Builders of small assembly cells need a four-axis SCARA robot arm. It picks up parts, carries them across a flat work area, turns them and sets them down, all day, between taught points. The arm stands on the cell's own stand, in a dry indoor hall and behind a fence. A separate controller holds the drives and safety circuits.

Grippers already exist that clamp round a hollow shaft, so the tool end must match them. Gripper wires and air must reach the outer arm without the cell builder adding lines of his own. A loss of power must not let the load sink. No drive part may need readjusting between overhauls.

It is a mid-priced industrial machine: cost matters, but after accuracy and uptime. Processes and suppliers are open.

| Need | Target or limit |
|---|---|
| Output | 600 a year |
| Payload | 10 kg |
| Reach | 700 mm |
| Vertical stroke | 200 mm |
| Swing of first and second arm | at least ±115° and ±130° |
| Turn of the tool | at least ±180° |
| Horizontal tool speed, both arms swinging | at least 8 m/s |
| Vertical speed | at least 2 m/s |
| Turning speed | at least 1,500°/s |
| Repeatability | ±0.02 mm |
| Shaft end at top of stroke | at least 120 mm above the stand |
| Space on the stand, outside cables unplugged | 250 × 200 mm |
| Headroom above the stand | 900 mm |
| Mass | at most 36 kg |
| Drives | 1,000 W in all, 200 V |
| Stand | four M10 on a 160 mm square; two 8 mm dowels midway along two opposite sides |
| Tool end | 20 mm h7 shaft, 14 mm bore |
| Services to the outer arm | 20 wires, three 6 mm air tubes |

# The design

**1. Splitting 700 mm into 400 and 300**

Two equal arms of 350 mm would leave a slightly smaller dead zone round the base. But the elbow would then swing 10 kg × 0.35² = 1.23 kg m² of payload instead of 0.90. I take 400 mm inside and 300 mm outside. The outer arm can hardly be shorter, because the elbow motor, cable entry, lift drive and tool shaft stand in line along it.

**2. Gear ratios from the 8 m/s**

Each arm joint gets a strain wave gear with its own crossed roller bearing, and a servo motor on the joint's axis. There is no belt to retension.

- Shoulder: 80 to 1. At the gear's 5,600 rpm limit this gives 420°/s, or 5.1 m/s at 700 mm. The 400 W motor gives 1.27 × 80 = 102 N m, about 76 after gear losses, with a 178 N m peak.
- Elbow: 50 to 1. At 6,500 rpm this gives 780°/s, or 4.1 m/s at 300 mm. The 200 W motor gives 0.64 × 50 = 32 N m, about 24 after losses, with a 72 N m peak.

Together they make 9.2 m/s. With 80 to 1 at the elbow too, the sum would be 7.7 m/s and miss the target.

At full reach the payload puts 98 N × 0.7 m = 69 N m on the shoulder bearing. With the arms' own weight I estimate 150 N m, and lifting at 20 m/s² adds 12 × 20 × 0.7 = 168 N m. Both together must be held against the bearing's moment rating, then tested. The torque sets the gear's size: the size 25 unit is rated at 82 N m, above the motor's 76.

**3. A lift that is quick and doesn't sink**

A ball screw stands beside the tool shaft, coupled directly to a 200 W motor that hangs through the outer arm. Its lead is 20 mm: 2 m/s then needs 6,000 rpm, and the motor allows 7,000. A 16 mm lead would need 7,500 rpm.

- Force: 0.64 N m × 2π / 0.020 m = 201 N, about 180 N after losses; 540 N at peak.
- Holding: about 12 kg back-drives 12 × 9.81 × 0.020 / 2π = 0.37 N m. The spring-applied brake holds 1.27 N m.

Screw and shaft are 82 mm apart, so peak force makes 540 × 0.082 = 44 N m. A size 15 profile rail on a steel column is there for this moment; its rating and life under it have yet to be worked out.

**4. Turning the tool without a belt**

A motor beside the shaft could drive it through a belt, but a belt stretches and must be reset. I put a hollow motor round the shaft instead. It drives a size 17 gear, whose output flange carries the ball spline nut. The rotor's 21 mm bore clears the 20 mm shaft by 0.5 mm all round.

The gear may turn at 7,300 rpm. At 30 to 1 that is 1,460°/s, just short of the target, so the ratio is 25 to 1. It has to be made to order. At 1,700°/s the generator turns 7,083 rpm.

**5. Straight bars for arms and base**

Castings could follow the loads more closely, but two hollow arms would need patterns and cores, and their seats would still be machined. Extruded 6063-T6 gives the hollow sections directly, and milling adds true flats, seats, windows and threads. The shape must therefore run straight, with separate caps on the ends.

The inner arm is 112 × 70 mm with three cells. Its skins are 10 mm, and 14 to 16 mm along the middle, where the stops are fixed. With a second moment of about 2.5 million mm⁴, the payload bends it about 0.025 mm at the elbow. The outer arm is 100 × 70 mm with one 82 × 44 mm room for motors and wiring.

**6. A base that lets its motor out**

The shoulder motor hangs from a 13 mm steel plate let into the base's top. To change it, one lowers it 42 mm and slides it out at the front. Its tail sits 44 mm above the stand, so the floor is cut away below it. This sets the base's height at 159 mm. With the arms stacked above, the shaft end stands 144 mm over the stand at the top of its stroke.

**7. Wires over the arms**

Leading wires through the joints would need hollow shoulder and elbow drives. One conduit, 1,030 mm long, arches from the base's rear to the outer arm instead. The bundle is tied at both ends, so the arch's pull and twist reach no plug. The price is a tight bend at the ends of travel, an estimated 76 mm radius where about 100 mm is customary.

**8. Stops behind the software limits**

Rubber-faced steel blocks meet bolts at 135° on the shoulder and 147° on the elbow. One elbow stop is a solid stud, because its top is also the home sensor's target.

**How the pieces are made**

- Extruded and milled: base, both arms.
- Milled: top plate (C45), lift bracket and carriage (6061), stop blocks.
- Turned: roll housing, end shield, rotor shaft, flange, adapter, collar, stud, spacers. The shaft's seal tracks are hardened and ground.
- Laser-cut: the base's end covers, harness plate, cable brackets and bearing retainers; also the guide column, whose seats are then milled.
- Moulded ABS: end caps, elbow cap, shaft cover, lift motor cover. These need draft and even walls of 2.5 to 3 mm.
- Bought: gears, three motors, the hollow motor's active parts, spline, screw, rail, bearings, seals, sensors, connectors.

**Order of assembly**

1. Fit the cable brackets, top plate, stops and sensor to the base.
2. Bolt both gears to the inner arm, lower it on, and drive the shoulder gear's screws from below. Bring in the shoulder motor from the front.
3. Add the outer arm and elbow motor.
4. Fit the roll gear from below and the hollow motor from above, then spline, damper and collar.
5. Lower in the lift drive with its bracket loose. Fit the harness, rail and carriage.
6. Tighten the runner, then run the carriage down so that the shaft draws the bracket into line. Tighten the bracket, then the ball nut.
7. Plug in the rear cover's looms, test, and close the covers.

For service, the harness plate lifts on wiring loops and the rear cover pulls back on its leads. Gear grease is renewed at overhaul.

**Check against the brief**

| Target | Verdict |
|---|---|
| 600 a year | processes chosen for it |
| Payload 10 kg | gears sized by torque; the load on the shoulder's bearing and the lift's rail is still to be held against their ratings, then tested |
| Reach, stroke | met: 700 and 200 mm |
| Arm swings | met: ±130° and ±145°; folded to the rear, the tool passes close behind the sockets and must stay above their cables, which a long gripper can't, so the controller must bar that zone |
| Tool turn | met: ±360° |
| Horizontal speed | 9.2 m/s from the joint speeds; whether 10 kg gets there within the swing is to be worked out and tested |
| Vertical speed | 2.3 m/s at 6,900 rpm. Reaching 2 m/s within the stroke takes 12 kg × (20 + 9.8) = 358 N plus rotor and screw inertia; to be tested |
| Turning speed | met with light tools: 1,700°/s; wide, heavy tools must turn slower |
| Repeatability | not shown: ±0.02 mm at 700 mm is ±5.9 arcseconds at the shoulder; gear and resolver errors to be summed, then to be tested |
| Shaft end height | met: 144 mm; at the bottom of the stroke the end is 56 mm below the stand's top, so the work must lie lower or the stand be raised |
| Stand space | met: 221 × 180 mm with sockets |
| Headroom | shaft cover 675 mm; conduit about 770 mm when folded to the rear, an estimate to be tested |
| Mass | 32 kg planned; to be weighed |
| Drives | met: 400 + 3 × 200 W, 200 V |
| Stand, tool end | met: M10 on a 160 mm square, 8 mm dowels; 20 mm h7, 14 mm bore; the spline's two ball grooves run through to the shaft's end, where a clamping gripper bridges them |
| Services | met: 20 wires, three tubes |
| Load held without power | met at rest: 1.27 against 0.37 N m; the drop before the brake closes is to be worked out and measured |
| No readjusting | no belts to retension; to be tested over an overhaul period |
| Work all day | not shown: motor heating and gear life to be worked out for a typical cycle |
| Cost | not costed; quotes to be asked for |

One weakness I don't accept:

- The stops catch a slow overrun only. A full-speed hit with full load, about 280 J with the shoulder alone swinging, would bend or tear out a bolt, so the fence must not rely on them. Before release, both joints need stronger stops with more travel, sized and tested for the worst hit with full load and both arms swinging, whose energy has yet to be worked out; this may cost some of the 15° of swing to spare each way. The model doesn't have these stronger stops yet.

Still open:
- The conduit bends tighter than is customary, and so do some service loops in the outer arm. Before release, both must get wider bends, or the makers of the conduit, cables and hoses must confirm these radii.
- Some leads in the base run up to 230 mm untied, so that the rear cover can come off. They need ties that open by hand.

design.py (build123d, millimetres) builds the pieces and their assembly, and ends with product, the parts list, where each made piece names the folder of its shop programs. Its other words: bodies: what moves as one, the first standing still; joins: how the copies of a body hold; joints: a tree, each at 0 in the pose drawn; stops: copies that meet at the end of a range; couples: gears, screws, belts and cables; order: each copy with the way it comes from, and how far; show: about six seconds of the product at work; stands: false if it is held, hung or bolted down; mounted: what a wall, door or bench holds; part_of: the larger machine; yearly: how many are made in a year; spec: the ratings, loads, sizes and flows of such a product; drives: what moves each axis; tools: tool points with their payload; unit: two parts of one bought reducer or screw; harnesses: wires and cables with their ends, holds and runs, cut to length. Part 1 of 3:

FILE: design.py
"""Four-axis SCARA robot with a beltless head: 700 mm reach, 200 mm stroke, 10 kg."""
import math
from collections import namedtuple

from build123d import *


# Axes. Each link's x runs from its own joint to the next; heights count from the mounting face.
ARM_L, FORE_L = 400, 300
SHOULDER_AT, ELBOW_AT, LIFT_UP = -40, 80, 27
SHOULDER_RANGE, ELBOW_RANGE, ROLL_RANGE, STROKE = 130, 145, 360, 200
OVERRUN = 4  # from each end of the stroke to its damper
LIFT_X = 218  # the ball screw's axis on the forearm
LEAD_IN, SLIP, PRESS = 0.5, 0.04, 0.02  # chamfer at each seat; what a spigot is under its bore; what a pressed pin's hole is under it
CLOSE = 0.015  # what a spigot that centres a wave generator is under its bore
EDGE_BREAK = 0.4  # on cut edges that a hand meets
SKIM = 0.8  # extruded stock that is faced off the base's foot and both flats of each arm
CLEAR = {2.5: 2.9, 3: 3.4, 4: 4.5, 5: 5.5, 6: 6.6, 8: 8.5, 10: 11}
PITCH = {2.5: 0.45, 3: 0.5, 4: 0.7, 5: 0.8, 6: 1, 8: 1.25}
THREAD = {2.5: 6, 3: 8, 4: 9.5, 5: 11, 6: 15, 8: 15}  # depth of blind threads
COUNTERBORE, HEAD_SUNK = {3: 6, 4: 8, 5: 9.5, 6: 11}, {3: 3.5, 4: 4.5, 5: 5.5, 6: 6.5}

# Base
BASE_FRONT, BASE_REAR, BASE_W, BASE_H, BASE_R = -59, 139, 140, 159, 3
FOOT_W, FOOT_T, FOOT_PITCH, BASE_GROOVE_Z = 180, 15, 160, 61
BASE_WALL, BASE_ROOF, BASE_FLOOR, FLOOR_SLOT_W = 15, 22, 15, 66
BASE_MID = (BASE_FRONT + BASE_REAR) / 2
FOOT_HOLES = [(BASE_MID + i * FOOT_PITCH / 2, j * FOOT_PITCH / 2) for i in (-1, 1) for j in (-1, 1)]
FOOT_EARTH, FOOT_EARTH_THREAD = (-82, FOOT_T / 2), 8.6  # the cell's earth terminal, in the foot's rear end
FOOT_DOWELS, FOOT_DOWEL_D = [(BASE_MID, -FOOT_PITCH / 2), (BASE_MID, FOOT_PITCH / 2)], 8
PLATE_L, PLATE_W, PLATE_R = 108, 133, 30
PLATE_T, PLATE_PLAY, BASE_BORE = 13, 0.4, 96
PLATE_RECESS = (PLATE_L + PLATE_PLAY, PLATE_W + PLATE_PLAY, PLATE_R)
PLATE_DOWELS, PLATE_DOWEL = [(0, -60), (0, 60)], (6, 20, 12)  # diameter, length and pressed length
PLATE_DOWEL_HOLE = PLATE_DOWEL[1] - PLATE_DOWEL[2] + 1
ADAPTER_D, ADAPTER_T, ADAPTER_PILOT, ADAPTER_PILOT_H, ADAPTER_PCD, ADAPTER_THREAD = 95, 7, 63, 8, 84, 8.5  # its pilot passes the wave generator
ADAPTER_GROOVE_Z, ADAPTER_RING = 11, 60  # the O-ring seals round the pilot, clear of all holes
PLATE_SCREWS = [(x, y) for x in (-25, 25) for y in (-60, 60)]
SHEET = 2
PANEL_SCREWS = [(y, z) for y in (-61, 61) for z in (9, 151)]
BASE_GLAND_X, FORE_GLAND_X, GLAND_M, GLAND_H = 118, 95, 32, 56
BASE_AIR = [(-41, 50), (-41, 31), (-22, 50)]  # y, z of the red, blue and black fitting
COVER_EARTH = (-46, 68)
POWER_AT, SIGNAL_AT, USER_AT = (27, 45), (30, 100), (-30, 98)  # in the rear cover
POWER_M, SIGNAL_M, SOCKET_BACK, AIR_M, AIR_BACK = 40, 32, 8, 14, 14
DSUB_CUT, DSUB_BODY, DSUB_NOSE, DSUB_PITCH, DSUB_BACK = (11.4, 42.9), (10.7, 41.3), (7.9, 38.4, 6), 47, 8  # D-sub shell size B, 25-way, IEC 60807
STAY_X, STAY_W, STAY_H, STAY_FOOT, STAY_SCREWS = 131, 24, 109, 17, [(120, -6), (120, 6)]
STAY_TIE_Z, STAY_NOTCH = 101, 3
BASE_EARTH, BASE_BOND, BASE_TIE = (104, 10), (104, -8), (36, -41)  # one screw for each earth wire

# Plug bracket: wire-to-wire housings snap into it by their panel ears, and the rear cover's looms plug in from behind
PLUGS_X, PLUGS_W, PLUGS_H, PLUGS_FOOT, PLUGS_SCREWS = 72, 102, 61, 21, [(58, -20), (58, 20)]
PLUGS_PITCH, PLUGS_ROWS = 16, (32, 60)
ARM_AXES = ("elbow", "lift", "roll")
CUT_OUTS = {"Mini-Fit 2x3": (11.8, 16), "JST SM 7": (8.6, 22), "JST SM 3": (8.6, 12), "Micro-Fit 2x4": (9, 15), "Micro-Fit 2x5": (9, 18)}  # without their keying notches
PARTINGS = {**{f"{axis} power": ("Power loom", "Mini-Fit 2x3", 2.5 - k, 0) for k, axis in enumerate(ARM_AXES)},  # loom, housing, column and row
            **{f"{axis} feedback": ("Signal loom", "JST SM 7", 2.5 - k, 1) for k, axis in enumerate(ARM_AXES)},
            "brake and homes": ("Signal loom", "Micro-Fit 2x4", -0.5, 1), "shoulder home": ("Signal loom", "JST SM 3", -2.5, 0),
            "user A": ("User loom", "Micro-Fit 2x5", -1.5, 1), "user B": ("User loom", "Micro-Fit 2x5", -2.5, 1)}

# Arms: two extrusions with bellied sides
ARM_Z, FORE_Z, DEPTH = 187, 283, 70
ARM_TOP, FORE_TOP = ARM_Z + DEPTH, FORE_Z + DEPTH
ARM_W, FORE_W, BELLY, EDGE_R = 112, 100, 2.5, 2
ARM_ENDS, FORE_ENDS = (-58, 448), (-63, 346)
GROOVE_Z, GROOVE_W, GROOVE_DEEP = 20, 1.2, 0.5
ARM_SKIN, ARM_FLOOR, ARM_ROOF = 10, 16, 14  # the skins are thicker along the middle, where the stops are screwed on
ARM_CELLS = [(-36.5, 19, ARM_SKIN, ARM_SKIN), (0, 42, ARM_FLOOR, ARM_ROOF), (36.5, 19, ARM_SKIN, ARM_SKIN)]  # middle, width, floor and roof of each void
SHOULDER_THREAD, ELBOW_THREAD = 11.5, 7  # for the gears' bolts in the inner arm
FORE_FLOOR, FORE_ROOF, FORE_ROOM = 16, 10, 82
FLOOR_Z = FORE_Z + FORE_FLOOR
SEAT_Z, ROLL_SEAT = FLOOR_Z - 1, (268, 332)  # milled motor seats on the forearm's floor
WINDOW_W, WINDOW_R = 63, 7
ELBOW_WINDOW, HARNESS_WINDOW, HEAD_WINDOW, LIFT_WINDOW = (-35, 37, 70), (64, 172), (182, 332), (182, 250)
CAP_L, CAP_CROWN_PLAN, CAP_CROWN_SIDE, CAP_CORNER, CAP_STEP, CAP_TAPER = 23, 400, 190, 8, 0.2, 0.8
CAP_SCREW_IN, CAP_SCREW_Z, CAP_SEAT = 13, 28.5, 3
USER_HOLES = [(0, -40), (200, -40)]  # M6, in the inner arm's top
WALL = 2.5  # mouldings
INSIDE_R = WALL / 2  # where their walls meet inside

# Quill cover: a wide spine and plinth, and a narrower nose
COVER_REAR, COVER_FRONT, COVER_TOP, COVER_W, COVER_WALL = 186, 350, 675, 90, 3
COVER_LEAN, COVER_EDGE, COVER_SWEEP, COVER_BLEND = 6, 6, 20, 3  # the rear wall leans as much as the sides, for a degree of draft
COVER_STEP_X, COVER_STEP_Z, PLINTH_Z = 255, 386, 370
NOSE_ROWS = [(FORE_TOP, 341, 78), (460, 339, 74), (570, 335, 70), (685, 326, 65.5)]  # height, front, width
NOSE_R, NOSE_TOP, NOSE_SLOPE = 20, 664, 7.5  # NOSE_TOP: over the quill
COVER_EAR, COVER_REAR_SCREWS = 11, [(180, -37), (180, 37)]
COVER_FRONT_SCREWS, PLINTH_SEAT, PLINTH_BOSS = [(342.5, -32.5), (342.5, 32.5)], 3, 9.6  # sunk in the plinth's corners

# Small covers
ELBOW_CAP_D, ELBOW_CAP_H, ELBOW_FLANGE_D, ELBOW_FLANGE_W, ELBOW_FLANGE_T = 88, 21, 112, 92, 3.5
ELBOW_CAP_SCREWS = [(x, y) for x in (-44, 44) for y in (-24, 24)]
TRAY_ENDS, TRAY_W, TRAY_H = (170, 256), 86, 14
POT_D, POT_L, POT_H = 84, 70, 69
POT_ROOT_R = 0.8  # the blend that fits on the tray's narrow ledge
TRAY_SCREWS = [(x, y) for x in (175, 251) for y in (-38, 38)]
HARNESS_PLATE, HARNESS_PLATE_W = (59, 174), 84
HARNESS_SCREWS = [(x, y) for x in (66, 166) for y in (-37, 37)]
FORE_AIR, FORE_USER_X = [(162, 0), (162, 20), (162, -20)], 138
FORE_EARTH, TIE_MOUNTS = (76, 22), [(x, y) for x in (128, 166) for y in (-27, 27)]
ARM_STAY_X, ARM_STAY_W, ARM_STAY_H, ARM_STAY_FOOT, ARM_STAY_SCREWS = 86, 60, 23, 19, [(72, -24.5), (72, 24.5)]  # hangs under the harness plate
ARM_STAY_WINDOW, ARM_TIE_DROP, TIE_SLOT, TIE_SLOT_Y = (12, 40, 9), 16, (6.5, 3), 10  # the window clears the gland's nut and thread

# Stops and home sensors
BLOCK_L, BLOCK_W, BLOCK_H, BLOCK_R = 16, 16, 30, 3
BLOCK_FOOT, BLOCK_SUNK, BLOCK_SCREWS = 42, 8, [(0, -14.5), (0, 14.5)]  # a cross foot, let flush into the arm
BLOCK_POCKET = (BLOCK_L + 0.2, BLOCK_FOOT + 0.2, BLOCK_R + 0.1)
SHOULDER_BLOCK_X, ELBOW_BLOCK_X = 67, 55
PAD_D, PAD_T, PAD_Z = 10, 3, 24
SLEEVE_D, SLEEVE_H = 13, 7
STUD_H, STUD_HEX, STUD_RELIEF = 15, (14, 3.5), (6.3, 2)  # the elbow's far stop is solid, as its top is the home sensor's target
SHOULDER_STOPS, ELBOW_STOPS = [(61, -36), (61, 36)], [(ARM_L - 55.5, -15), (ARM_L - 55.5, 15)]  # met at 135 and 147 degrees
SPARE_STOPS, SPARE_RELIEF = [(45, -46), (45, 46)], 2  # a stop bolt moved here narrows the shoulder's swing by 15 degrees
SENSOR_L, ROLL_SENSOR_L = 48, 55
SHOULDER_SENSOR, ELBOW_SENSOR, ROLL_SENSOR = (-46, -42), (49, -29), (261, -32)

# Hat-type strain wave units of sizes 25, 20 and 17
Gear = namedtuple("Gear", "d high ring spline outer_pcd inner_pcd screw flex spline_pilot hat_pilot bore hub ratio")
SHOULDER_GEAR = Gear(110, ARM_Z - BASE_H, 18, 86, 102, 78, 4, 63, 68, 90, 14, 26, 80)
ELBOW_GEAR = Gear(90, FORE_Z - ARM_TOP, 19, 70, 84, 62, 3, 51, 56, 74, 11, 22, 50)
ROLL_GEAR = Gear(80, 20, 14, 60, 74, 54, 3, 43, 48, 64, 24, 32, 25)  # a ratio made to order: 7080 rpm at top speed, of 7300 allowed in grease
GEAR_BOLTS, OUTER_START, PILOT_H, RECESS = 12, 15, 2, 3.2
CAM_H, HUB_H, CORD, GLAND_DEEP, GLAND_WIDE = 9, 7, 1.5, 1.2, 1.9  # O-rings are squeezed by a fifth

# Servo motors with the standard 60 mm flange: pilot 50, four M5 on a 70 circle
Servo = namedtuple("Servo", "stack brake shaft_d shaft_l")
SHOULDER_MOTOR, ELBOW_MOTOR, LIFT_MOTOR = Servo(48, 0, 14, 38), Servo(24, 0, 11, 32), Servo(24, 37, 11, 22)
FRAME, FRAME_CORNER, FLANGE_T, MOTOR_PILOT, MOTOR_PILOT_H, MOTOR_PCD, STATOR_D, STATOR_BORE = 60, 80, 6, 50, 3, 70, 50, 35
PLUG_X, PLUG_Y, PLUG_Z = 34, 10, -22
SPACER_D, SPACER_BORE, SPACER_L, KEY_W, KEY_L = 18, 14.1, 17.5, 5, 16
SET_SCREW_L, SET_POINT = 6, 1.1  # each set screw's cone point sits in a spot drilled in the shaft

# Hollow roll motor, heights from its seat
ROLL_PILOT, ROLL_PILOT_H, ROLL_HOUSING_H, ROLL_STATOR_Z, ROLL_STACK, ROLL_ROTOR_BORE = 42, 12, 51, 11, 24, 27
ROLL_BEARING, ROLL_BEARING_Z, ROLL_LIP = (25, 37, 7), (-2, 48), 33  # 6805
WAVE_WASHER, WAVE_H = (30, 36.6, 0.4), 1.7  # 3 high when free
ROLL_SHAFT_ENDS, ROLL_SHAFT_BORE, ROLL_COLLAR, ROLL_FRAME = (-44, 72), 21, 28.5, 61
ROTOR_FLAT, RESOLVER_FLAT = 12.8, 11.5  # from the axis; in line, they key the resolver's rotor to the magnets
SHIELD_H, SHIELD_PCD, RESOLVER_D, RESOLVER_Z, RESOLVER_H, RESOLVER_TURN = 20, 55, 46, 59, 14, 205
RESOLVER_BORE, RESOLVER_RIM, CLEAT_PCD, CLEAT_WASHER = 24, 71.1, 52, (3.2, 9, 0.8)  # two washers clamp the stator's rim once it is turned to zero
ROLL_SLOT_W, ROLL_SLOT_Z, ROLL_PLUG, RESOLVER_PLUG = 20, 35, (-36.5, 2, 41.5), (40, 70)
CAM_Z = FORE_Z - 1 - SEAT_Z  # the shaft step that a wave generator seats on
SEAL_TRACK, SEAL_D, MOTOR_SEAL_TRACK, MOTOR_SEAL_D, SEAL_W = 23.9, 34, 24.9, 35, 4  # the lip seals under and over the gear's grease
SEAL_CONE, MOTOR_SEAL_Z = (22, 2.8), SEAL_W - ROLL_PILOT_H  # the cone on the shaft's end opens the lips
NUT_THREAD, TARGET_TURN = 7.5, -90

ROLL_Z = FORE_Z - ROLL_GEAR.high
ROLL_FLANGE_D, ROLL_FLANGE_T, ROLL_BOSS_H = 82, 10, 6
TARGET_D, TARGET_HOLE, TARGET_HEAD, TARGET_OUT = 4, 7, 9, 5
NUT_D, NUT_FLANGE_D, NUT_FLANGE_T, NUT_PILOT, NUT_PCD, NUT_END_Z = 33, 49, 6, 32, 41, 205
NUT_KEYWAY, NUT_KEYWAY_Z, NUT_KEYWAY_TURN = (11, 4, 2), 220, 70
NUT_Z = ROLL_Z - ROLL_FLANGE_T - ROLL_BOSS_H
QUILL_D, QUILL_BORE, TIP_Z = 20, 14, 117  # tool end: 20 h7
COLLAR_D, COLLAR_H, COLLAR_Z, COLLAR_SCREW_X, CLAMP_SEAT, SLIT = 50, 13, 156, 16, 6, 1.5
DAMPER_D, DAMPER_BORE, DAMPER_T = 28, 20.4, 5

# Lift drive
LEAD, SCREW_D, SCREW_TOP = 20, 16, 661
BRACKET_Z, BRACKET_H, BRACKET_EARS, BRACKET_EAR_T, BRACKET_R, TOWER = 331, 64.2, (50, 82), 6, 6, (50, 42, 1)
BRACKET_SCREWS = [(x, y) for x in (-16, 16) for y in (-36.5, 36.5)]
BRACKET_HOLE, BRACKET_WASHER = 5, (4.3, 9, 0.8)  # bracket, screw and rail float 0.5 each way, and take their place from the quill
CHAMBER_D, CHAMBER_H, THRUST_LIP = 36, 45.5, 24
NIP = 0.8  # a bearing pair stands proud of its seat, so that its retainer clamps even the narrowest matched pair of ISO 492
THRUST_BEARING, QUILL_BEARING = (12, 28, 8), (17, 30, 7)  # 7001 and 7903, in pairs, back to back
BEARING_GAP, INNER_SPACER, OUTER_SPACER = 20, (17.1, 21), (25, 29.9)  # between the quill's bearings
COUPLING_D, COUPLING_L, COUPLING_HUB, COUPLING_Z, COUPLING_SCREW_X, COUPLING_SCREWS = 29, 33, 11, 337, 10, (4, 29)
KEY_HOLE_D, KEY_HOLE_AT = 6, (-COUPLING_SCREW_X, COUPLING_Z + COUPLING_SCREWS[1] - BRACKET_Z)
RETAINER, RETAINER_PCD, RETAINER_T, THRUST_RETAINER_BORE, QUILL_LIP = (40, 40, 8), 38, 3, 22, 26
LOWER_DAMPER, DAMPER_NOTCH = (18, 38, 10), 7
BALL_NUT_D, BALL_NUT_L, BALL_NUT_FLANGE, BALL_NUT_HOLES = 32, 38, (39, 53, 10), [(x, y) for x in (-15, 15) for y in (-15, 15)]
NUT_FLOAT = 0.6  # the nut centres itself on the screw before it is tightened to the carriage
CARRIAGE_Z, CARRIAGE_T, CARRIAGE_W, CARRIAGE_TAIL = 596, 22, 40, 21
CARRIAGE_NOSE, CARRIAGE_DROP = 12, 25  # the bearing housing's top and bottom, from the ball nut's flange
SPAN = FORE_L - LIFT_X
THRUST_Z, QUILL_PAIR_TOP = BRACKET_Z + BRACKET_H + NIP, CARRIAGE_Z + CARRIAGE_NOSE + NIP
QUILL_STEP_Z = QUILL_PAIR_TOP - 2 * QUILL_BEARING[2] - BEARING_GAP
STUB_D, QUILL_SPACER, QUILL_TOP = 10, (*INNER_SPACER, 5), CARRIAGE_Z + CARRIAGE_NOSE + 14
LOCK_NUT = {12: (17, 22, 5.4), 17: (24, 28, 6.7)}  # face, outside and height of the self-locking KM1 and KM3

# Lift guide: a size 15 profile rail between screw and quill takes the moment of their offset
# Its x is the height, y runs from the rail back toward the elbow, and z out of the column's face.
GUIDE_X, RAIL_MID, RAIL_L, RAIL_W, RAIL_H, RAIL_PITCH, RAIL_SINK, RAIL_STEP = 43, 518, 280, 15, 15, 60, 5.3, 1
RAIL_HOLES = [(RAIL_MID + k * RAIL_PITCH, 0) for k in range(-2, 3)]
RUNNER_MID, RUNNER_L, RUNNER_STEEL, RUNNER_W, RUNNER_H, RUNNER_GAP, RUNNER_THREAD = 591, 61.4, 39.4, 34, 28, 4.3, 5
RUNNER_HOLES = [(RUNNER_MID + x, y) for x in (-13, 13) for y in (-13, 13)]
RUNNER_Y, RUNNER_ROOM = TOWER[1] / 2 + RAIL_STEP - RUNNER_H, RUNNER_W + 2  # its seat and its notch in the carriage
CARRIAGE_STEPS = (GUIDE_X - RUNNER_W / 2, GUIDE_X + RUNNER_ROOM / 2)
COLUMN_T, COLUMN_FOOT, COLUMN_KNEE, COLUMN_FRONT, COLUMN_WIDTHS = 8, 359.5, 400, -8, (77, 28)
LIFT_DOWEL = (4, 16)
COLUMN_SCREWS, COLUMN_DOWELS = ([(z, GUIDE_X + y) for z in rows for y in (-19.5, 19.5)] for rows in ((366, 390), (378,)))

# Bought parts' own sizes that place others
JOURNAL, KEY_TOP, JACK_THREAD = 17, 9, 2.8
CONDUIT_BORE, GLAND_SEAT = 21, 28.4  # the bundle fills under half of the conduit, and twists freely in it
GLAND_BORE, GLAND_THREAD, AIR_HEX, DSUB_FLANGE, LUG_T, EARTH_NUT_H, EARTH_WASHER_T = 27, 10, 16, 1, 0.8, 3.2, 0.5
CLINCH = {3: (4.2, 6.3, 1.5), 4: (5.4, 7.9, 2)}  # shank, body and height of the self-clinching nuts
SHOULDER_MOTOR_Z = BASE_H - PLATE_T - ADAPTER_T

UP, DOWN = (Align.CENTER, Align.CENTER, Align.MIN), (Align.CENTER, Align.CENTER, Align.MAX)
STANDING = (Align.CENTER, Align.MIN)
BASE = Pos()  # the shoulder axis, on the mounting face
ARM = BASE * Rot(0, 0, 180 + SHOULDER_AT)
FORE = ARM * Pos(ARM_L, 0, 0) * Rot(0, 0, ELBOW_AT)
LIFT, QUILL = FORE * Pos(LIFT_X, 0, 0), FORE * Pos(FORE_L, 0, 0)
FLIP = Rot(180, 0, 0)
SHOULDER_UNIT, ELBOW_UNIT, ROLL_UNIT = Pos(0, 0, ARM_Z) * FLIP, Pos(0, 0, ARM_TOP), QUILL * Pos(0, 0, ROLL_Z)
ARM_TIP = ARM * Pos(ARM_L, 0, 0)
ROLL_FLANGE, TARGET_SEAT = ROLL_UNIT * Rot(0, 0, TARGET_TURN), Location((ROLL_FLANGE_D / 2, 0, -ROLL_FLANGE_T / 2), (0, 90, 0))
SHOULDER_SEAT, ELBOW_SEAT = BASE * Pos(0, 0, SHOULDER_MOTOR_Z), FORE * Pos(0, 0, SEAT_Z) * FLIP
LIFT_SEAT, ROLL_MOTOR = LIFT * Pos(0, 0, BRACKET_Z) * Rot(0, 0, 180), QUILL * Pos(0, 0, SEAT_Z)
SHOULDER_CAM, ELBOW_CAM, ROLL_CAM = BASE * Pos(0, 0, BASE_H + 1) * FLIP, FORE * Pos(0, 0, SEAT_Z + CAM_Z), ROLL_MOTOR * Pos(0, 0, CAM_Z)
KEY_PLACE = Location((KEY_TOP, 0, PLATE_T + ADAPTER_T + 1 + KEY_L / 2), (0, 90, 0))
COUPLING = LIFT * Pos(0, 0, COUPLING_Z) * Rot(0, 0, -90)
GUIDE_FACE = Location(Plane((GUIDE_X, TOWER[1] / 2, 0), x_dir=(0, 0, 1), z_dir=(0, -1, 0)))
GUIDE, RAIL = LIFT * GUIDE_FACE, LIFT * GUIDE_FACE * Pos(0, 0, -RAIL_STEP)
FRONT_PANEL = BASE * Location(Plane((BASE_FRONT, 0, 0), x_dir=(0, -1, 0), z_dir=(-1, 0, 0)))
REAR_PANEL, TOP_PANEL = BASE * Location(Plane.YZ.offset(BASE_REAR)), FORE * Pos(0, 0, FORE_TOP)
SENSORS = [BASE * Pos(*SHOULDER_SENSOR, BASE_H + 5), FORE * Pos(*ELBOW_SENSOR, ARM_TOP + STUD_H + 1) * FLIP,  # each 1 from its target
           FORE * Pos(*ROLL_SENSOR, ROLL_Z - ROLL_FLANGE_T) * Rot(0, 0, math.degrees(math.atan2(-ROLL_SENSOR[1], FORE_L - ROLL_SENSOR[0]))) * FLIP]  # looks sideways, 6 from the flange's rim


def polar(pcd, count, start=0, x=0):
    """Points on a bolt circle about (x, 0)."""
    turns = [math.radians(start + k * 360 / count) for k in range(count)]
    return [(x + pcd / 2 * math.cos(t), pcd / 2 * math.sin(t)) for t in turns]


def level(points, z):
    return [(x, y, z) for x, y in points]


def under(points, z):
    """Places on a face that looks down."""
    return [Location((x, y, z), (180, 0, 0)) for x, y in points]


def cap_screws(width):
    return [(i * (width / 2 - CAP_SCREW_IN), j * CAP_SCREW_Z) for i in (-1, 1) for j in (-1, 1)]


def bellied(width, inset=0):
    """An arm's outline about its middle."""
    w, h = width / 2 - inset, DEPTH / 2 - inset
    with BuildSketch() as outline:
        with BuildLine():
            for s in (-1, 1):
                ThreePointArc((s * (w - BELLY), -h), (s * w, 0), (s * (w - BELLY), h))
                Line((BELLY - w, s * h), (w - BELLY, s * h))
        make_face()
    return outline.sketch


def arm_section(width, cells):
    with BuildSketch() as section:
        add(bellied(width))
        fillet(section.vertices(), EDGE_R)
        flank = width / 2 - BELLY * (1 - 2 * GROOVE_Z / DEPTH) ** 2
        with Locations((-flank, GROOVE_Z - DEPTH / 2), (flank, GROOVE_Z - DEPTH / 2)):
            Rectangle(2 * GROOVE_DEEP, GROOVE_W, mode=Mode.SUBTRACT)
        for y, wide, floor, roof in cells:
            with Locations((y, (floor - roof) / 2)):
                RectangleRounded(wide, DEPTH - floor - roof, EDGE_R, mode=Mode.SUBTRACT)
    return section.sketch


def inner_arm_section():
    return arm_section(ARM_W, ARM_CELLS)


def forearm_section():
    return arm_section(FORE_W, [(0, FORE_ROOM, FORE_FLOOR, FORE_ROOF)])


def base_walls():
    with BuildSketch() as walls:
        Rectangle(BASE_W, BASE_H, align=STANDING)
        fillet(walls.vertices().group_by(Axis.Y)[-1], BASE_R)
        Rectangle(FOOT_W, FOOT_T, align=STANDING)
        fillet(walls.vertices().filter_by_position(Axis.Y, 0, FOOT_T), 1)
        with Locations((0, BASE_FLOOR)):
            RectangleRounded(BASE_W - 2 * BASE_WALL, BASE_H - BASE_ROOF - BASE_FLOOR, BASE_R, align=STANDING, mode=Mode.SUBTRACT)
    return walls.sketch


def base_grooves():
    with BuildSketch() as grooves:
        with Locations((-BASE_W / 2, BASE_GROOVE_Z), (BASE_W / 2, BASE_GROOVE_Z)):
            Rectangle(2 * GROOVE_DEEP, GROOVE_W)
    return grooves.sketch


def base_section():
    with BuildSketch() as section:
        add(base_walls())
        add(base_grooves(), mode=Mode.SUBTRACT)
    return section.sketch


def cap_body(width, inset=0):
    """An end cap's outside, or what lies inset under it; z runs away from the arm."""
    with BuildPart() as body:
        for z, taper in ((0, CAP_STEP), (CAP_L + 1, CAP_TAPER)):
            with BuildSketch(Plane.XY.offset(z)):
                add(bellied(width, inset + taper))
        loft()
        with BuildSketch(Plane.YZ):  # the crown, curved both ways
            with Locations((0, CAP_L - CAP_CROWN_SIDE)):
                Circle(CAP_CROWN_SIDE - inset)
            Rectangle(2 * DEPTH, 4 * CAP_L, mode=Mode.INTERSECT)
        crown = revolve(axis=Axis((0, 0, CAP_L - CAP_CROWN_PLAN), (0, 1, 0)), revolution_arc=30, mode=Mode.PRIVATE)
        add(crown.rotate(Axis((0, 0, CAP_L - CAP_CROWN_PLAN), (0, 1, 0)), -15), mode=Mode.INTERSECT)
        ends = body.faces().sort_by(Axis.Z)[-1].edges().sort_by(Axis.X)
        fillet([ends[0], ends[-1]], CAP_CORNER - inset)
    return body.part


def shell(outside, room):
    with BuildPart() as moulding:
        add(outside)
        add(room, mode=Mode.SUBTRACT)
    return moulding.part


def cored(d, deep):
    """A moulded hole up from each current place, with its draft."""
    Cone(d / 2, d / 2 + 0.02 * deep, deep, align=UP, mode=Mode.SUBTRACT)


def cap_outside(width):
    with BuildPart() as cap:
        add(cap_body(width))
        fillet([e for e in cap.edges() if abs(e.center().Y) > DEPTH / 2 - 2 and e.center().Z > 1], EDGE_R)
        with BuildPart(mode=Mode.SUBTRACT):  # the arm's groove runs on round the cap
            with Locations((0, GROOVE_Z - DEPTH / 2, 0)):
                Box(2 * width, GROOVE_W, 2 * CAP_L, align=UP)
            add(cap_body(width, GROOVE_DEEP), mode=Mode.SUBTRACT)
        with Locations(cap_screws(width)):
            cored(CLEAR[3], CAP_SEAT)
            with Locations((0, 0, CAP_SEAT)):
                cored(COUNTERBORE[3], CAP_L)
    return cap.part


def cap_room(width):
    with BuildPart() as room:
        add(cap_body(width, WALL))
        fillet([e for e in room.edges() if abs(e.center().Y) > DEPTH / 2 - WALL - 2 and e.center().Z > 1], INSIDE_R)
        with BuildSketch():  # a boss in each corner
            with Locations([(x, y + math.copysign(4, y)) for x, y in cap_screws(width)]):
                SlotCenterToCenter(8, 9, rotation=90)
        extrude(amount=CAP_L, taper=-1, mode=Mode.SUBTRACT)
    return room.part


def make_inner_arm_cap():
    return shell(cap_outside(ARM_W), cap_room(ARM_W))


def make_forearm_cap():
    return shell(cap_outside(FORE_W), cap_room(FORE_W))


def quill_cover_body(inset=0):
    """The tall cover's outside, or the room inset under it."""
    top, half = COVER_TOP - inset, COVER_W / 2 - inset
    with BuildPart() as spine:
        with BuildSketch(Plane.XZ) as side:
            Polygon((COVER_REAR + inset, FORE_TOP), (COVER_FRONT - inset, FORE_TOP), (COVER_FRONT - inset - 0.5, PLINTH_Z - inset),
                    (COVER_STEP_X - inset, COVER_STEP_Z - inset), (COVER_STEP_X - COVER_LEAN - inset, top), (COVER_REAR + COVER_LEAN + inset, top), align=None)
            fillet(side.vertices().sort_by_distance((COVER_STEP_X, COVER_STEP_Z, 0))[0], COVER_SWEEP + inset)
        extrude(amount=COVER_W, both=True)
        with BuildSketch(Plane.YZ):
            Polygon((-half, FORE_TOP), (half, FORE_TOP), (half - COVER_LEAN, COVER_TOP + 1), (COVER_LEAN - half, COVER_TOP + 1), align=None)
        extrude(amount=2 * COVER_FRONT, mode=Mode.INTERSECT)
        fillet(spine.edges().filter_by(lambda e: e.center().Z > FORE_TOP + 1), COVER_EDGE - inset)
    with BuildPart() as body:
        for z, front, wide in NOSE_ROWS:
            with BuildSketch(Plane.XY.offset(z)) as row:
                with Locations((LIFT_X, 0)):
                    Rectangle(front - inset - LIFT_X, wide - 2 * inset, align=(Align.MIN, Align.CENTER))
                fillet(row.vertices().group_by(Axis.X)[-1], NOSE_R - inset)
        loft()
        split(bisect_by=Plane(Location((FORE_L, 0, NOSE_TOP - inset), (0, NOSE_SLOPE, 0))), keep=Keep.BOTTOM)
        fillet(body.faces().sort_by(Axis.Z)[-1].edges().sort_by(Axis.X)[1:], COVER_EDGE - inset)
        nose = body.part
        add(spine.part)
        fillet(new_edges(nose, spine.part, combined=body.part).filter_by(lambda e: e.center().Z > FORE_TOP + 1), COVER_BLEND + inset)
    return body.part


def quill_cover_room():
    with BuildPart() as room:
        add(quill_cover_body(COVER_WALL))
        with BuildSketch(Plane.XY.offset(FORE_TOP)):  # two screw bosses on the plinth's front wall
            with Locations([(x + 4, y) for x, y in COVER_FRONT_SCREWS]):
                SlotCenterToCenter(8, PLINTH_BOSS)
        extrude(amount=PLINTH_Z - FORE_TOP + COVER_WALL, taper=-1, mode=Mode.SUBTRACT)
    return room.part


def quill_cover_outside():
    with BuildPart() as outside:
        add(quill_cover_body())
        with BuildSketch(Plane.XY.offset(FORE_TOP)):  # the ear at its foot
            with Locations((COVER_REAR, 0)):
                RectangleRounded(2 * COVER_EAR, HARNESS_PLATE_W, 4)
        extrude(amount=COVER_WALL, taper=1)
        with Locations(level(COVER_REAR_SCREWS, FORE_TOP + COVER_WALL)):
            Hole(CLEAR[4] / 2, COVER_WALL)
        with Locations(level(COVER_FRONT_SCREWS, FORE_TOP)):
            cored(CLEAR[3], PLINTH_SEAT)
            with Locations((0, 0, PLINTH_SEAT)):
                cored(COUNTERBORE[3], PLINTH_Z - FORE_TOP + COVER_WALL)
    return outside.part


def make_quill_cover():
    return shell(quill_cover_outside(), quill_cover_room())


def lift_cover_pot(inset=0):
    """The pot for the motor's tail; z runs down from the forearm, about the motor's axis."""
    with BuildPart() as pot:
        for z, taper in ((0, 0), (POT_H - inset, 1.3)):
            with BuildSketch(Plane.XY.offset(z)) as row:
                Circle(POT_D / 2 - inset - taper)
                Rectangle(POT_L - 2 * (inset + taper), POT_D, mode=Mode.INTERSECT)
                fillet(row.vertices(), 5 - inset)
        loft()
        fillet(pot.edges().group_by(Axis.Z)[-1], 3.5 - inset)
    return pot.part


def lift_cover_tray(inset=0):
    """The shallow tray that the pot hangs from."""
    with BuildPart() as tray:
        with BuildSketch():
            with Locations((sum(TRAY_ENDS) / 2 - LIFT_X, 0)):
                RectangleRounded(TRAY_ENDS[1] - TRAY_ENDS[0] - 2 * inset, TRAY_W - 2 * inset, 3.5 - inset)
        extrude(amount=TRAY_H - inset, taper=1)
    return tray.part


def lift_cover_room():
    with BuildPart() as room:
        add(lift_cover_tray(WALL))
        with BuildSketch():  # a boss in each corner
            with Locations([(x - LIFT_X + math.copysign(3, x - LIFT_X), y + math.copysign(3, y)) for x, y in TRAY_SCREWS]):
                RectangleRounded(13.4, 13.4, 3.7)
        extrude(amount=TRAY_H, taper=-1, mode=Mode.SUBTRACT)
        fillet(room.edges().group_by(Axis.Z)[-1], INSIDE_R)
        add(lift_cover_pot(WALL))
    return room.part


def lift_cover_outside():
    with BuildPart() as cover:
        add(lift_cover_tray())
        add(lift_cover_pot())
        fillet(cover.faces().filter_by(Axis.Z).sort_by(Axis.Z)[1].inner_wires().edges(), POT_ROOT_R)
        with Locations([(x - LIFT_X, y) for x, y in TRAY_SCREWS]):
            cored(CLEAR[3], TRAY_H)
    return cover.part


def make_lift_motor_cover():
    return shell(lift_cover_outside(), lift_cover_room())


def elbow_cap_body(inset=0):
    with BuildPart() as body:
        Cone(ELBOW_CAP_D / 2 + 0.3 - inset, ELBOW_CAP_D / 2 - 0.3 - inset, ELBOW_CAP_H - inset, align=UP)
        fillet(body.edges().sort_by(Axis.Z)[-1], 5 - inset)
    return body.part


def elbow_cap_outside():
    with BuildPart() as cap:
        with BuildSketch():
            Circle(ELBOW_FLANGE_D / 2)
            Rectangle(ELBOW_FLANGE_D, ELBOW_FLANGE_W, mode=Mode.INTERSECT)
        extrude(amount=ELBOW_FLANGE_T, taper=2)
        add(elbow_cap_body())
        with Locations(level(ELBOW_CAP_SCREWS, ELBOW_FLANGE_T)):
            CounterSinkHole(CLEAR[4] / 2, 4.5, counter_sink_angle=90)
    return cap.part


def make_elbow_cap():
    return shell(elbow_cap_outside(), elbow_cap_body(WALL))


def tapped(m, deep):
    """A blind tapped hole at each current place, drilled three pitches deeper."""
    Cylinder(m / 2, deep, align=DOWN, mode=Mode.SUBTRACT)
    Cylinder((m - PITCH[m]) / 2, deep + 3 * PITCH[m], align=DOWN, mode=Mode.SUBTRACT)


def sunk(d, deep):
    """A plain hole down from each current place."""
    Cylinder(d / 2, deep, align=DOWN, mode=Mode.SUBTRACT)


def reamed(d, deep):
    """A blind dowel hole, drilled a little deeper."""
    sunk(d, deep)
    sunk(round(d) - 0.2, deep + 1)


def seat(d, deep):
    """A locating bore with its lead-in."""
    sunk(d, deep)
    Cone(d / 2, d / 2 + LEAD_IN, LEAD_IN, align=DOWN, mode=Mode.SUBTRACT)


def turned(profile):
    """A body of revolution about z from (diameter, height) corners."""
    with BuildPart() as body:
        with BuildSketch(Plane.XZ):
            Polygon(*[(d / 2, z) for d, z in profile], align=None)
        revolve(axis=Axis.Z)
    return body.part


def ring(bore, d, low, high):
    return turned([(bore, low), (d, low), (d, high), (bore, high)])


def outer_bolts(gear, x=0):
    return polar(gear.outer_pcd, GEAR_BOLTS, OUTER_START, x)


def inner_bolts(gear, x=0):
    return polar(gear.inner_pcd, GEAR_BOLTS, 0, x)


def motor_bolts(x=0):
    return polar(MOTOR_PCD, 4, 45, x)


def adapter_bolts():
    return polar(ADAPTER_PCD, 4, OUTER_START)


def retainer_bolts(x=0):
    return polar(RETAINER_PCD, 4, 45, x)


def cleat_bolts():
    return polar(CLEAT_PCD, 2, 90)


def block_bolts(x):
    return [(x, y) for _, y in BLOCK_SCREWS]


def end_faces(ends, z):
    """The two sawn ends of an extrusion: z points out of it, y up."""
    return [Location(Plane((x, 0, z), x_dir=(0, s, 0), z_dir=(s, 0, 0))) for x, s in zip(ends, (-1, 1))]


def dsub_screws(x, y):
    return [(x, y - DSUB_PITCH / 2), (x, y + DSUB_PITCH / 2)]


def make_base_body():
    with BuildPart() as base:
        with BuildSketch(Plane.YZ.offset(BASE_FRONT)):
            add(base_walls())
        extrude(amount=BASE_REAR - BASE_FRONT)
        chamfer(base.faces().filter_by(Axis.X).edges(), EDGE_BREAK)
        with BuildSketch(Plane.YZ.offset(BASE_FRONT)):
            add(base_grooves())
        extrude(amount=BASE_REAR - BASE_FRONT, mode=Mode.SUBTRACT)
        with BuildSketch(Plane.XY.offset(BASE_H)):
            RectangleRounded(*PLATE_RECESS)
        extrude(amount=-PLATE_T, mode=Mode.SUBTRACT)
        with BuildSketch(Plane.XY.offset(BASE_H - EDGE_BREAK)):  # the recess's broken rim
            RectangleRounded(*PLATE_RECESS)
        extrude(amount=2 * EDGE_BREAK, taper=-45, mode=Mode.SUBTRACT)
        with Locations((0, 0, BASE_H - PLATE_T)):
            sunk(BASE_BORE, BASE_ROOF)
            with Locations(PLATE_SCREWS):
                tapped(6, THREAD[6])
            with Locations(PLATE_DOWELS):
                reamed(PLATE_DOWEL[0] - PRESS, PLATE_DOWEL[2])
            with Locations(SPARE_STOPS):
                sunk(CLEAR[8], SPARE_RELIEF)
            with Locations(SHOULDER_SENSOR):
                sunk(CLEAR[10], BASE_ROOF)
        with Locations(level(SHOULDER_STOPS, BASE_H)):
            tapped(8, THREAD[8])
        with Locations((BASE_GLAND_X, 0, BASE_H)):
            sunk(GLAND_M, BASE_ROOF)
        with Locations(level([*STAY_SCREWS, BASE_EARTH, BASE_BOND, BASE_TIE], BASE_FLOOR)):
            sunk(4, BASE_FLOOR)
        with Locations(under(PLUGS_SCREWS, 0)):
            sunk(CLEAR[4], BASE_FLOOR)
            sunk(COUNTERBORE[4], HEAD_SUNK[4])
        with BuildSketch():  # a driver reaches the gear's bolts through here, and the lowered motor slides out at the front
            Circle(BASE_BORE / 2)
            Rectangle(-BASE_FRONT, FLOOR_SLOT_W, align=(Align.MAX, Align.CENTER))
        extrude(amount=BASE_FLOOR + BASE_R, mode=Mode.SUBTRACT)
        with Locations(level(FOOT_HOLES, FOOT_T)):
            sunk(CLEAR[10], FOOT_T)
        with Locations(under(FOOT_DOWELS, 0)):
            seat(FOOT_DOWEL_D, FOOT_T)
        with Locations(end_faces((BASE_FRONT, BASE_REAR), 0)):
            with Locations(PANEL_SCREWS):
                tapped(4, THREAD[4])
        with Locations(REAR_PANEL * Pos(*FOOT_EARTH)):
            tapped(4, FOOT_EARTH_THREAD)
    return base.part


def make_base_top_plate():
    with BuildPart() as plate:
        with BuildSketch():
            RectangleRounded(PLATE_L, PLATE_W, PLATE_R)
        extrude(amount=-PLATE_T)
        chamfer(plate.edges().group_by(Axis.Z)[0], LEAD_IN)
        chamfer(plate.edges().group_by(Axis.Z)[-1], EDGE_BREAK)
        seat(SHOULDER_GEAR.spline_pilot, RECESS)
        with Locations(SHOULDER_SENSOR, *SPARE_STOPS):
            Hole(4)
        with Locations(under([(0, 0)], -PLATE_T)):
            seat(ADAPTER_PILOT, PLATE_T)
            with Locations(inner_bolts(SHOULDER_GEAR)):
                CounterBoreHole(CLEAR[4] / 2, COUNTERBORE[4] / 2, HEAD_SUNK[4])
            with Locations(PLATE_DOWELS):
                reamed(PLATE_DOWEL[0] + PRESS, PLATE_DOWEL_HOLE)
        with Locations(under(adapter_bolts(), -PLATE_T)):
            tapped(5, ADAPTER_THREAD)
        with Locations(PLATE_SCREWS):
            CounterBoreHole(CLEAR[6] / 2, COUNTERBORE[6] / 2, HEAD_SUNK[6])
    return plate.part


def adapter_profile():
    """Outside and bore, each from the motor's face up."""
    c, pilot, top, gland = LEAD_IN, ADAPTER_PILOT - CLOSE, ADAPTER_T + ADAPTER_PILOT_H, MOTOR_PILOT + 2 * GLAND_WIDE
    return ([(ADAPTER_D - 2 * c, 0), (ADAPTER_D, c), (ADAPTER_D, ADAPTER_T - c), (ADAPTER_D - 2 * c, ADAPTER_T), (pilot, ADAPTER_T), (pilot, top - c), (pilot - 2 * c, top)],
            [(gland, 0), (gland, GLAND_DEEP), (MOTOR_PILOT, GLAND_DEEP), (MOTOR_PILOT, top - c), (MOTOR_PILOT + 2 * c, top)])


def make_motor_adapter():
    with BuildPart() as adapter:
        add(hollow(*adapter_profile()))
        add(ring(ADAPTER_PILOT - 2 * GLAND_DEEP, ADAPTER_PILOT, ADAPTER_GROOVE_Z, ADAPTER_GROOVE_Z + GLAND_WIDE), mode=Mode.SUBTRACT)
        with Locations(motor_bolts()):
            Hole(2.5)
        with Locations(adapter_bolts()):
            Hole(CLEAR[5] / 2)
    return adapter.part


def base_panel():
    with BuildSketch() as panel:
        with Locations((0, BASE_H / 2)):
            RectangleRounded(BASE_W - 1, BASE_H - 1, BASE_R)
        with Locations(PANEL_SCREWS):
            Circle(CLEAR[4] / 2, mode=Mode.SUBTRACT)
    return panel.sketch


def service_holes(air, user):
    """Cut-outs for three air fittings and the user's D-sub socket."""
    with Locations(air):
        Circle(AIR_M / 2 + 0.2, mode=Mode.SUBTRACT)
    with Locations(user):
        RectangleRounded(*DSUB_CUT, 2, mode=Mode.SUBTRACT)
        SlotCenterToCenter(DSUB_PITCH, 3.2, rotation=90, mode=Mode.SUBTRACT)


def make_base_front_cover():
    with BuildPart() as cover:
        extrude(base_panel(), SHEET)
    return cover.part


def make_base_rear_cover():
    with BuildPart() as cover:
        with BuildSketch():
            add(base_panel())
            service_holes(BASE_AIR, USER_AT)
            for at, m in ((POWER_AT, POWER_M), (SIGNAL_AT, SIGNAL_M)):
                with Locations(at):
                    Circle(m / 2 + 0.2, mode=Mode.SUBTRACT)
            with Locations(COVER_EARTH):
                Circle(CLEAR[4] / 2, mode=Mode.SUBTRACT)
        extrude(amount=SHEET)
    return cover.part


def make_harness_plate():
    with BuildPart() as plate:
        with BuildSketch():
            with Locations((sum(HARNESS_PLATE) / 2, 0)):
                RectangleRounded(HARNESS_PLATE[1] - HARNESS_PLATE[0], HARNESS_PLATE_W, 4)
            with Locations(HARNESS_SCREWS):
                Circle(CLEAR[4] / 2, mode=Mode.SUBTRACT)
            with Locations(ARM_STAY_SCREWS):
                Circle(CLEAR[3] / 2, mode=Mode.SUBTRACT)
            with Locations((FORE_GLAND_X, 0)):
                Circle(GLAND_M / 2 + 0.2, mode=Mode.SUBTRACT)
            service_holes(FORE_AIR, (FORE_USER_X, 0))
        extrude(amount=SHEET)
    return plate.part


def sheet_angle(foot, high, wide):
    """A bent angle with its origin at the heel and its foot toward -x."""
    with BuildPart() as angle:
        with BuildSketch(Plane.XZ) as side:
            Polygon((-foot, 0), (0, 0), (0, high), (-SHEET, high), (-SHEET, SHEET), (-foot, SHEET), align=None)
            fillet(side.vertices().sort_by_distance((-SHEET, SHEET, 0))[0], SHEET)
            fillet(side.vertices().sort_by_distance((0, 0, 0))[0], 2 * SHEET)
        extrude(amount=wide / 2, both=True)
        fillet(angle.edges().filter_by(Axis.X).group_by(Axis.Z)[-1] + angle.edges().filter_by(Axis.Z).group_by(Axis.X)[0], EDGE_R)
    return angle.part


def make_harness_stay():
    """Its upright is waisted for a cable tie."""
    with BuildPart() as stay:
        add(sheet_angle(STAY_FOOT, STAY_H, STAY_W))
        with BuildSketch(Plane.YZ):
            with Locations((-STAY_W / 2, STAY_TIE_Z), (STAY_W / 2, STAY_TIE_Z)):
                Circle(STAY_NOTCH)
        extrude(amount=-SHEET, mode=Mode.SUBTRACT)
        with Locations([(x - STAY_X, y, SHEET) for x, y in STAY_SCREWS]):
            sunk(CLEAR[4], SHEET)
    return stay.part


def make_arm_stay():
    """A bridge round the gland's nut. The whole bundle is tied to its bar, so the arch's twist and pull end here."""
    back, wide, high = ARM_STAY_WINDOW
    with BuildPart() as stay:
        add(sheet_angle(ARM_STAY_FOOT, ARM_STAY_H, ARM_STAY_W))
        Box(back, wide, high, align=(Align.MAX, Align.CENTER, Align.MIN), mode=Mode.SUBTRACT)
        with BuildSketch(Plane.YZ):
            with Locations((-TIE_SLOT_Y, ARM_TIE_DROP), (TIE_SLOT_Y, ARM_TIE_DROP)):
                SlotOverall(*TIE_SLOT, rotation=90)
        extrude(amount=-SHEET, mode=Mode.SUBTRACT)
        with Locations([(x - ARM_STAY_X, y, SHEET) for x, y in ARM_STAY_SCREWS]):
            sunk(CLINCH[3][0], SHEET)
    return stay.part


def parting_place(name):
    """A plug pair's y and z in the base."""
    column, row = PARTINGS[name][2:]
    return column * PLUGS_PITCH, PLUGS_ROWS[row]


def plug_cut_outs():
    """Each one's place across the bracket, its height on it, and its size."""
    return [(y, z - BASE_FLOOR, CUT_OUTS[PARTINGS[name][1]]) for name in PARTINGS for y, z in [parting_place(name)]]


def make_plug_bracket():
    with BuildPart() as bracket:
        add(sheet_angle(PLUGS_FOOT, PLUGS_H, PLUGS_W))
        with BuildSketch(Plane.YZ):
            for y, z, size in plug_cut_outs():
                with Locations((y, z)):
                    Rectangle(*size)
        extrude(amount=-SHEET, mode=Mode.SUBTRACT)
        with Locations([(x - PLUGS_X, y, SHEET) for x, y in PLUGS_SCREWS]):
            sunk(CLINCH[4][0], SHEET)
    return bracket.part


def block_pocket(x, z):
    with BuildPart() as pocket:
        with BuildSketch(Plane.XY.offset(z)):
            with Locations((x, 0)):
                RectangleRounded(*BLOCK_POCKET)
        extrude(amount=BLOCK_SUNK)
    return pocket.part

def make_inner_arm():
    with BuildPart() as arm:
        with BuildSketch(Plane.YZ.offset(ARM_ENDS[0])):
            with Locations((0, ARM_Z + DEPTH / 2)):
                add(inner_arm_section())
        extrude(amount=ARM_ENDS[1] - ARM_ENDS[0])
        with Locations(under([(0, 0)], ARM_Z)):
            seat(SHOULDER_GEAR.hat_pilot, RECESS)
            with Locations(outer_bolts(SHOULDER_GEAR)):
                tapped(4, SHOULDER_THREAD)
            with Locations(block_bolts(SHOULDER_BLOCK_X)):
                sunk(5, ARM_FLOOR)
        add(block_pocket(SHOULDER_BLOCK_X, ARM_Z), mode=Mode.SUBTRACT)
        with Locations((ARM_L, 0, ARM_TOP)):
            seat(ELBOW_GEAR.hat_pilot, RECESS)
            with Locations(outer_bolts(ELBOW_GEAR)):
                tapped(3, ELBOW_THREAD)
        with Locations(level(ELBOW_STOPS, ARM_TOP)):
            sunk(8, ARM_ROOF)
        with Locations(level(USER_HOLES, ARM_TOP)):
            sunk(6, ARM_SKIN)
        with Locations(end_faces(ARM_ENDS, ARM_Z + DEPTH / 2)):
            with Locations(cap_screws(ARM_W)):
                tapped(3, THREAD[3])
    return arm.part


def window(start, end, wide=WINDOW_W):
    with BuildSketch() as opening:
        with Locations(((start + end) / 2, 0)):
            RectangleRounded(end - start, wide, WINDOW_R)
    return opening.sketch


def make_forearm():
    with BuildPart() as arm:
        with BuildSketch(Plane.YZ.offset(FORE_ENDS[0])):
            with Locations((0, FORE_Z + DEPTH / 2)):
                add(forearm_section())
        extrude(amount=FORE_ENDS[1] - FORE_ENDS[0])
        for ends, top, deep in ((ELBOW_WINDOW, FORE_TOP, FORE_TOP - SEAT_Z), (HARNESS_WINDOW, FORE_TOP, FORE_ROOF), (HEAD_WINDOW, FORE_TOP, FORE_ROOF),
                                (ROLL_SEAT, FLOOR_Z, FLOOR_Z - SEAT_Z), (LIFT_WINDOW, FLOOR_Z, FORE_FLOOR)):
            with BuildSketch(Plane.XY.offset(top)):
                add(window(*ends))
            extrude(amount=-deep, mode=Mode.SUBTRACT)
        for x, gear, pilot in ((0, ELBOW_GEAR, MOTOR_PILOT), (FORE_L, ROLL_GEAR, ROLL_PILOT)):
            with Locations(under([(x, 0)], FORE_Z)):
                seat(gear.spline_pilot, RECESS)
            with Locations((x, 0, SEAT_Z)):
                sunk(pilot, FORE_FLOOR)
                sunk(pilot + 2 * GLAND_WIDE, GLAND_DEEP)
                with Locations(motor_bolts()):
                    sunk(5, FORE_FLOOR)
                with Locations(inner_bolts(gear)):
                    sunk(CLEAR[3], FORE_FLOOR)
                    sunk(COUNTERBORE[3], HEAD_SUNK[3])
        add(block_pocket(ELBOW_BLOCK_X, FORE_Z), mode=Mode.SUBTRACT)
        for d, points in ((5, block_bolts(ELBOW_BLOCK_X)), (8, [ELBOW_SENSOR, ROLL_SENSOR]), (4, [FORE_EARTH, *TIE_MOUNTS])):
            with Locations(level(points, FLOOR_Z)):
                sunk(d, FORE_FLOOR)
        with Locations(under(TRAY_SCREWS, FORE_Z)):
            tapped(3, THREAD[3])
        with Locations(level(ELBOW_CAP_SCREWS + HARNESS_SCREWS + COVER_REAR_SCREWS, FORE_TOP)):
            sunk(4, FORE_ROOF)
        with Locations((LIFT_X, 0, FORE_TOP)):
            with Locations(BRACKET_SCREWS):
                sunk(4, FORE_ROOF)
        with Locations(level(COVER_FRONT_SCREWS, FORE_TOP)):
            sunk(3, FORE_ROOF)
        with Locations(end_faces(FORE_ENDS, FORE_Z + DEPTH / 2)):
            with Locations(cap_screws(FORE_W)):
                tapped(3, THREAD[3])
    return arm.part


def make_stop_block():
    with BuildPart() as block:
        for wide, high in ((BLOCK_FOOT, BLOCK_SUNK), (BLOCK_W, BLOCK_H)):
            with BuildSketch():
                RectangleRounded(BLOCK_L, wide, BLOCK_R)
            extrude(amount=high)
        levels = block.edges().group_by(Axis.Z)
        chamfer(levels[0] + levels[-1], LEAD_IN)
        with Locations(level(BLOCK_SCREWS, BLOCK_SUNK)):
            CounterBoreHole(CLEAR[5] / 2, COUNTERBORE[5] / 2, HEAD_SUNK[5])
    return block.part


def make_stop_pad():
    with BuildPart() as pad:
        Cylinder(PAD_D / 2, PAD_T, align=UP)
    return pad.part


def bush(bore, d, long):
    with BuildPart() as sleeve:
        Cylinder(d / 2, long, align=UP)
        chamfer(sleeve.edges().filter_by(GeomType.CIRCLE), LEAD_IN)
        Hole(bore / 2)
    return sleeve.part


def make_stop_sleeve():
    return bush(CLEAR[8], SLEEVE_D, SLEEVE_H)


def make_stop_stud():
    """An M8 stud with a hexagon foot and a solid round head; z = 0 is the arm's top."""
    (flats, foot), (neck, relief), c = STUD_HEX, STUD_RELIEF, LEAD_IN
    with BuildPart() as stud:
        add(turned([(0, -ARM_ROOF), (neck, -ARM_ROOF), (8, 1 - ARM_ROOF), (8, -relief), (neck, -relief), (neck, 0), (SLEEVE_D, 0),
                    (SLEEVE_D, STUD_H - c), (SLEEVE_D - 2 * c, STUD_H), (0, STUD_H)]))
        with BuildSketch():
            RegularPolygon(flats / 2, 6, major_radius=False)
        extrude(amount=foot)
    return stud.part


def make_shoulder_spacer():
    return bush(SPACER_BORE, SPACER_D, SPACER_L)


def make_quill_spacer():
    return bush(*QUILL_SPACER)


def make_inner_bearing_spacer():
    return bush(*INNER_SPACER, BEARING_GAP)


def make_outer_bearing_spacer():
    return bush(*OUTER_SPACER, BEARING_GAP)


def make_lift_bracket():
    ears = FORE_TOP - BRACKET_Z
    with BuildPart() as bracket:
        with BuildSketch():
            RectangleRounded(FRAME, FRAME, BRACKET_R)
        extrude(amount=ears)
        with BuildSketch(Plane.XY.offset(ears)):  # relieved under the cover's rear wall
            Rectangle(FRAME, FRAME)
            Rectangle(BRACKET_EARS[0], FRAME, mode=Mode.SUBTRACT)
        extrude(amount=-1, mode=Mode.SUBTRACT)
        with BuildSketch(Plane.XY.offset(ears)):
            RectangleRounded(*BRACKET_EARS, BRACKET_R)
        extrude(amount=BRACKET_EAR_T)
        with BuildSketch():
            RectangleRounded(*TOWER)
        extrude(amount=BRACKET_H)
        with Locations(level(BRACKET_SCREWS, ears)):
            Hole(BRACKET_HOLE / 2)
        with Locations(Pos(0, 0, -BRACKET_Z) * GUIDE_FACE):
            with Locations(under(COLUMN_SCREWS, 0)):
                tapped(5, THREAD[5])
            with Locations(under(COLUMN_DOWELS, 0)):
                reamed(LIFT_DOWEL[0] - PRESS, LIFT_DOWEL[1] - COLUMN_T)
        with Locations((0, 0, BRACKET_H)):
            seat(THRUST_BEARING[1], 2 * THRUST_BEARING[2] - NIP)
            Hole(THRUST_LIP / 2)
            with Locations(retainer_bolts()):
                tapped(3, THREAD[3])
        with Locations(under([(0, 0)], 0)):
            seat(MOTOR_PILOT, MOTOR_PILOT_H + 0.5)
            sunk(CHAMBER_D, CHAMBER_H)
            with Locations(motor_bolts()):
                tapped(5, THREAD[5])
        with Locations(Location((FRAME / 2, *KEY_HOLE_AT), (0, 90, 0))):  # for the key of the coupling's upper screw
            sunk(KEY_HOLE_D, FRAME / 2)
    return bracket.part


def column_outline():
    top, (wide, narrow) = RAIL_MID + RAIL_L / 2, (COLUMN_FRONT + w for w in COLUMN_WIDTHS)
    with BuildSketch() as outline:
        Polygon((COLUMN_FOOT, COLUMN_FRONT), (top, COLUMN_FRONT), (top, narrow), (COLUMN_KNEE, wide), (COLUMN_FOOT, wide), align=None)
        fillet(outline.vertices(), EDGE_R)
    return outline.sketch


def make_guide_column():
    """Steel like its rail, so that the two don't bow as they warm."""
    with BuildPart() as column:
        extrude(column_outline(), -COLUMN_T)
        with Locations((RAIL_MID, RAIL_W / 2)):  # the rail's seat and shoulder
            Box(2 * RAIL_L, 2 * RAIL_W, RAIL_STEP, align=(Align.CENTER, Align.MAX, Align.MAX), mode=Mode.SUBTRACT)
        with Locations(RAIL_HOLES):
            Hole(2)
        with Locations(COLUMN_DOWELS):
            Hole((LIFT_DOWEL[0] + PRESS) / 2)
        with Locations(under(COLUMN_SCREWS, -COLUMN_T)):
            CounterBoreHole(CLEAR[5] / 2, COUNTERBORE[5] / 2, HEAD_SUNK[5])
    return column.part


def retainer(bore):
    with BuildPart() as plate:
        with BuildSketch():
            RectangleRounded(*RETAINER)
        extrude(amount=RETAINER_T)
        Hole(bore / 2)
        with Locations(retainer_bolts()):
            Hole(CLEAR[3] / 2)
    return plate.part


def make_thrust_retainer():
    return retainer(THRUST_RETAINER_BORE)


def make_quill_retainer():
    return retainer(QUILL_LIP)


def make_carriage():
    """The origin is on the screw's axis, on the ball nut's flange."""
    long, (rear, front) = CARRIAGE_TAIL + SPAN + CARRIAGE_W / 2, CARRIAGE_STEPS
    with BuildPart() as carriage:
        with BuildSketch(Plane.XY.offset(-CARRIAGE_DROP)):
            with Locations((-CARRIAGE_TAIL, 0)):
                RectangleRounded(long, CARRIAGE_W, BRACKET_R, align=(Align.MIN, Align.CENTER))
        extrude(amount=CARRIAGE_DROP + CARRIAGE_T)
        with Locations((rear, 0, 0)):
            Box(long, long, long, align=(Align.MAX, Align.CENTER, Align.MAX), mode=Mode.SUBTRACT)
        with Locations((front, 0, CARRIAGE_NOSE)):
            Box(long, long, long, align=(Align.MIN, Align.CENTER, Align.MIN), mode=Mode.SUBTRACT)
        with Locations((GUIDE_X, RUNNER_Y, 0)):
            Box(RUNNER_ROOM, long, long, align=(Align.CENTER, Align.MIN, Align.CENTER), mode=Mode.SUBTRACT)
        with Locations(Pos(0, 0, -CARRIAGE_Z) * GUIDE_FACE):
            with Locations(RUNNER_HOLES):
                Hole(CLEAR[4] / 2)
        with Locations(under([(0, 0)], 0)):
            seat(BALL_NUT_D + NUT_FLOAT, CARRIAGE_T)
        with Locations(BALL_NUT_HOLES):
            Hole(CLEAR[4] / 2)
        with Locations((SPAN, 0, CARRIAGE_NOSE)):
            seat(QUILL_BEARING[1], QUILL_PAIR_TOP - NIP - QUILL_STEP_Z)
            Hole(QUILL_LIP / 2)
            with Locations(retainer_bolts()):
                tapped(3, THREAD[3])
    return carriage.part


def make_lower_lift_damper():
    bore, d, thick = LOWER_DAMPER
    with BuildPart() as damper:
        add(ring(bore, d, 0, thick))
        with Locations(retainer_bolts()):
            Hole(DAMPER_NOTCH / 2)
    return damper.part


def make_lift_damper():
    return ring(DAMPER_BORE, DAMPER_D, 0, DAMPER_T)


def clamp_place(x, z):
    """Under the head of a screw that draws a slit shut."""
    return Location((x, CLAMP_SEAT, z), (-90, 0, 0))


def slit_clamp(m, places, d, high):
    Box(d, SLIT, 2 * high, align=(Align.MIN, Align.CENTER, Align.CENTER), mode=Mode.SUBTRACT)
    with Locations(places):
        Cylinder(COUNTERBORE[m] / 2, d, align=UP, mode=Mode.SUBTRACT)
        sunk(CLEAR[m], CLAMP_SEAT)
        sunk(m, d)


def make_quill_collar():
    with BuildPart() as collar:
        add(ring(QUILL_D, COLLAR_D, 0, COLLAR_H))
        chamfer(collar.edges().filter_by(GeomType.CIRCLE), LEAD_IN)
        slit_clamp(5, [clamp_place(COLLAR_SCREW_X, COLLAR_H / 2)], COLLAR_D, COLLAR_H)
    return collar.part
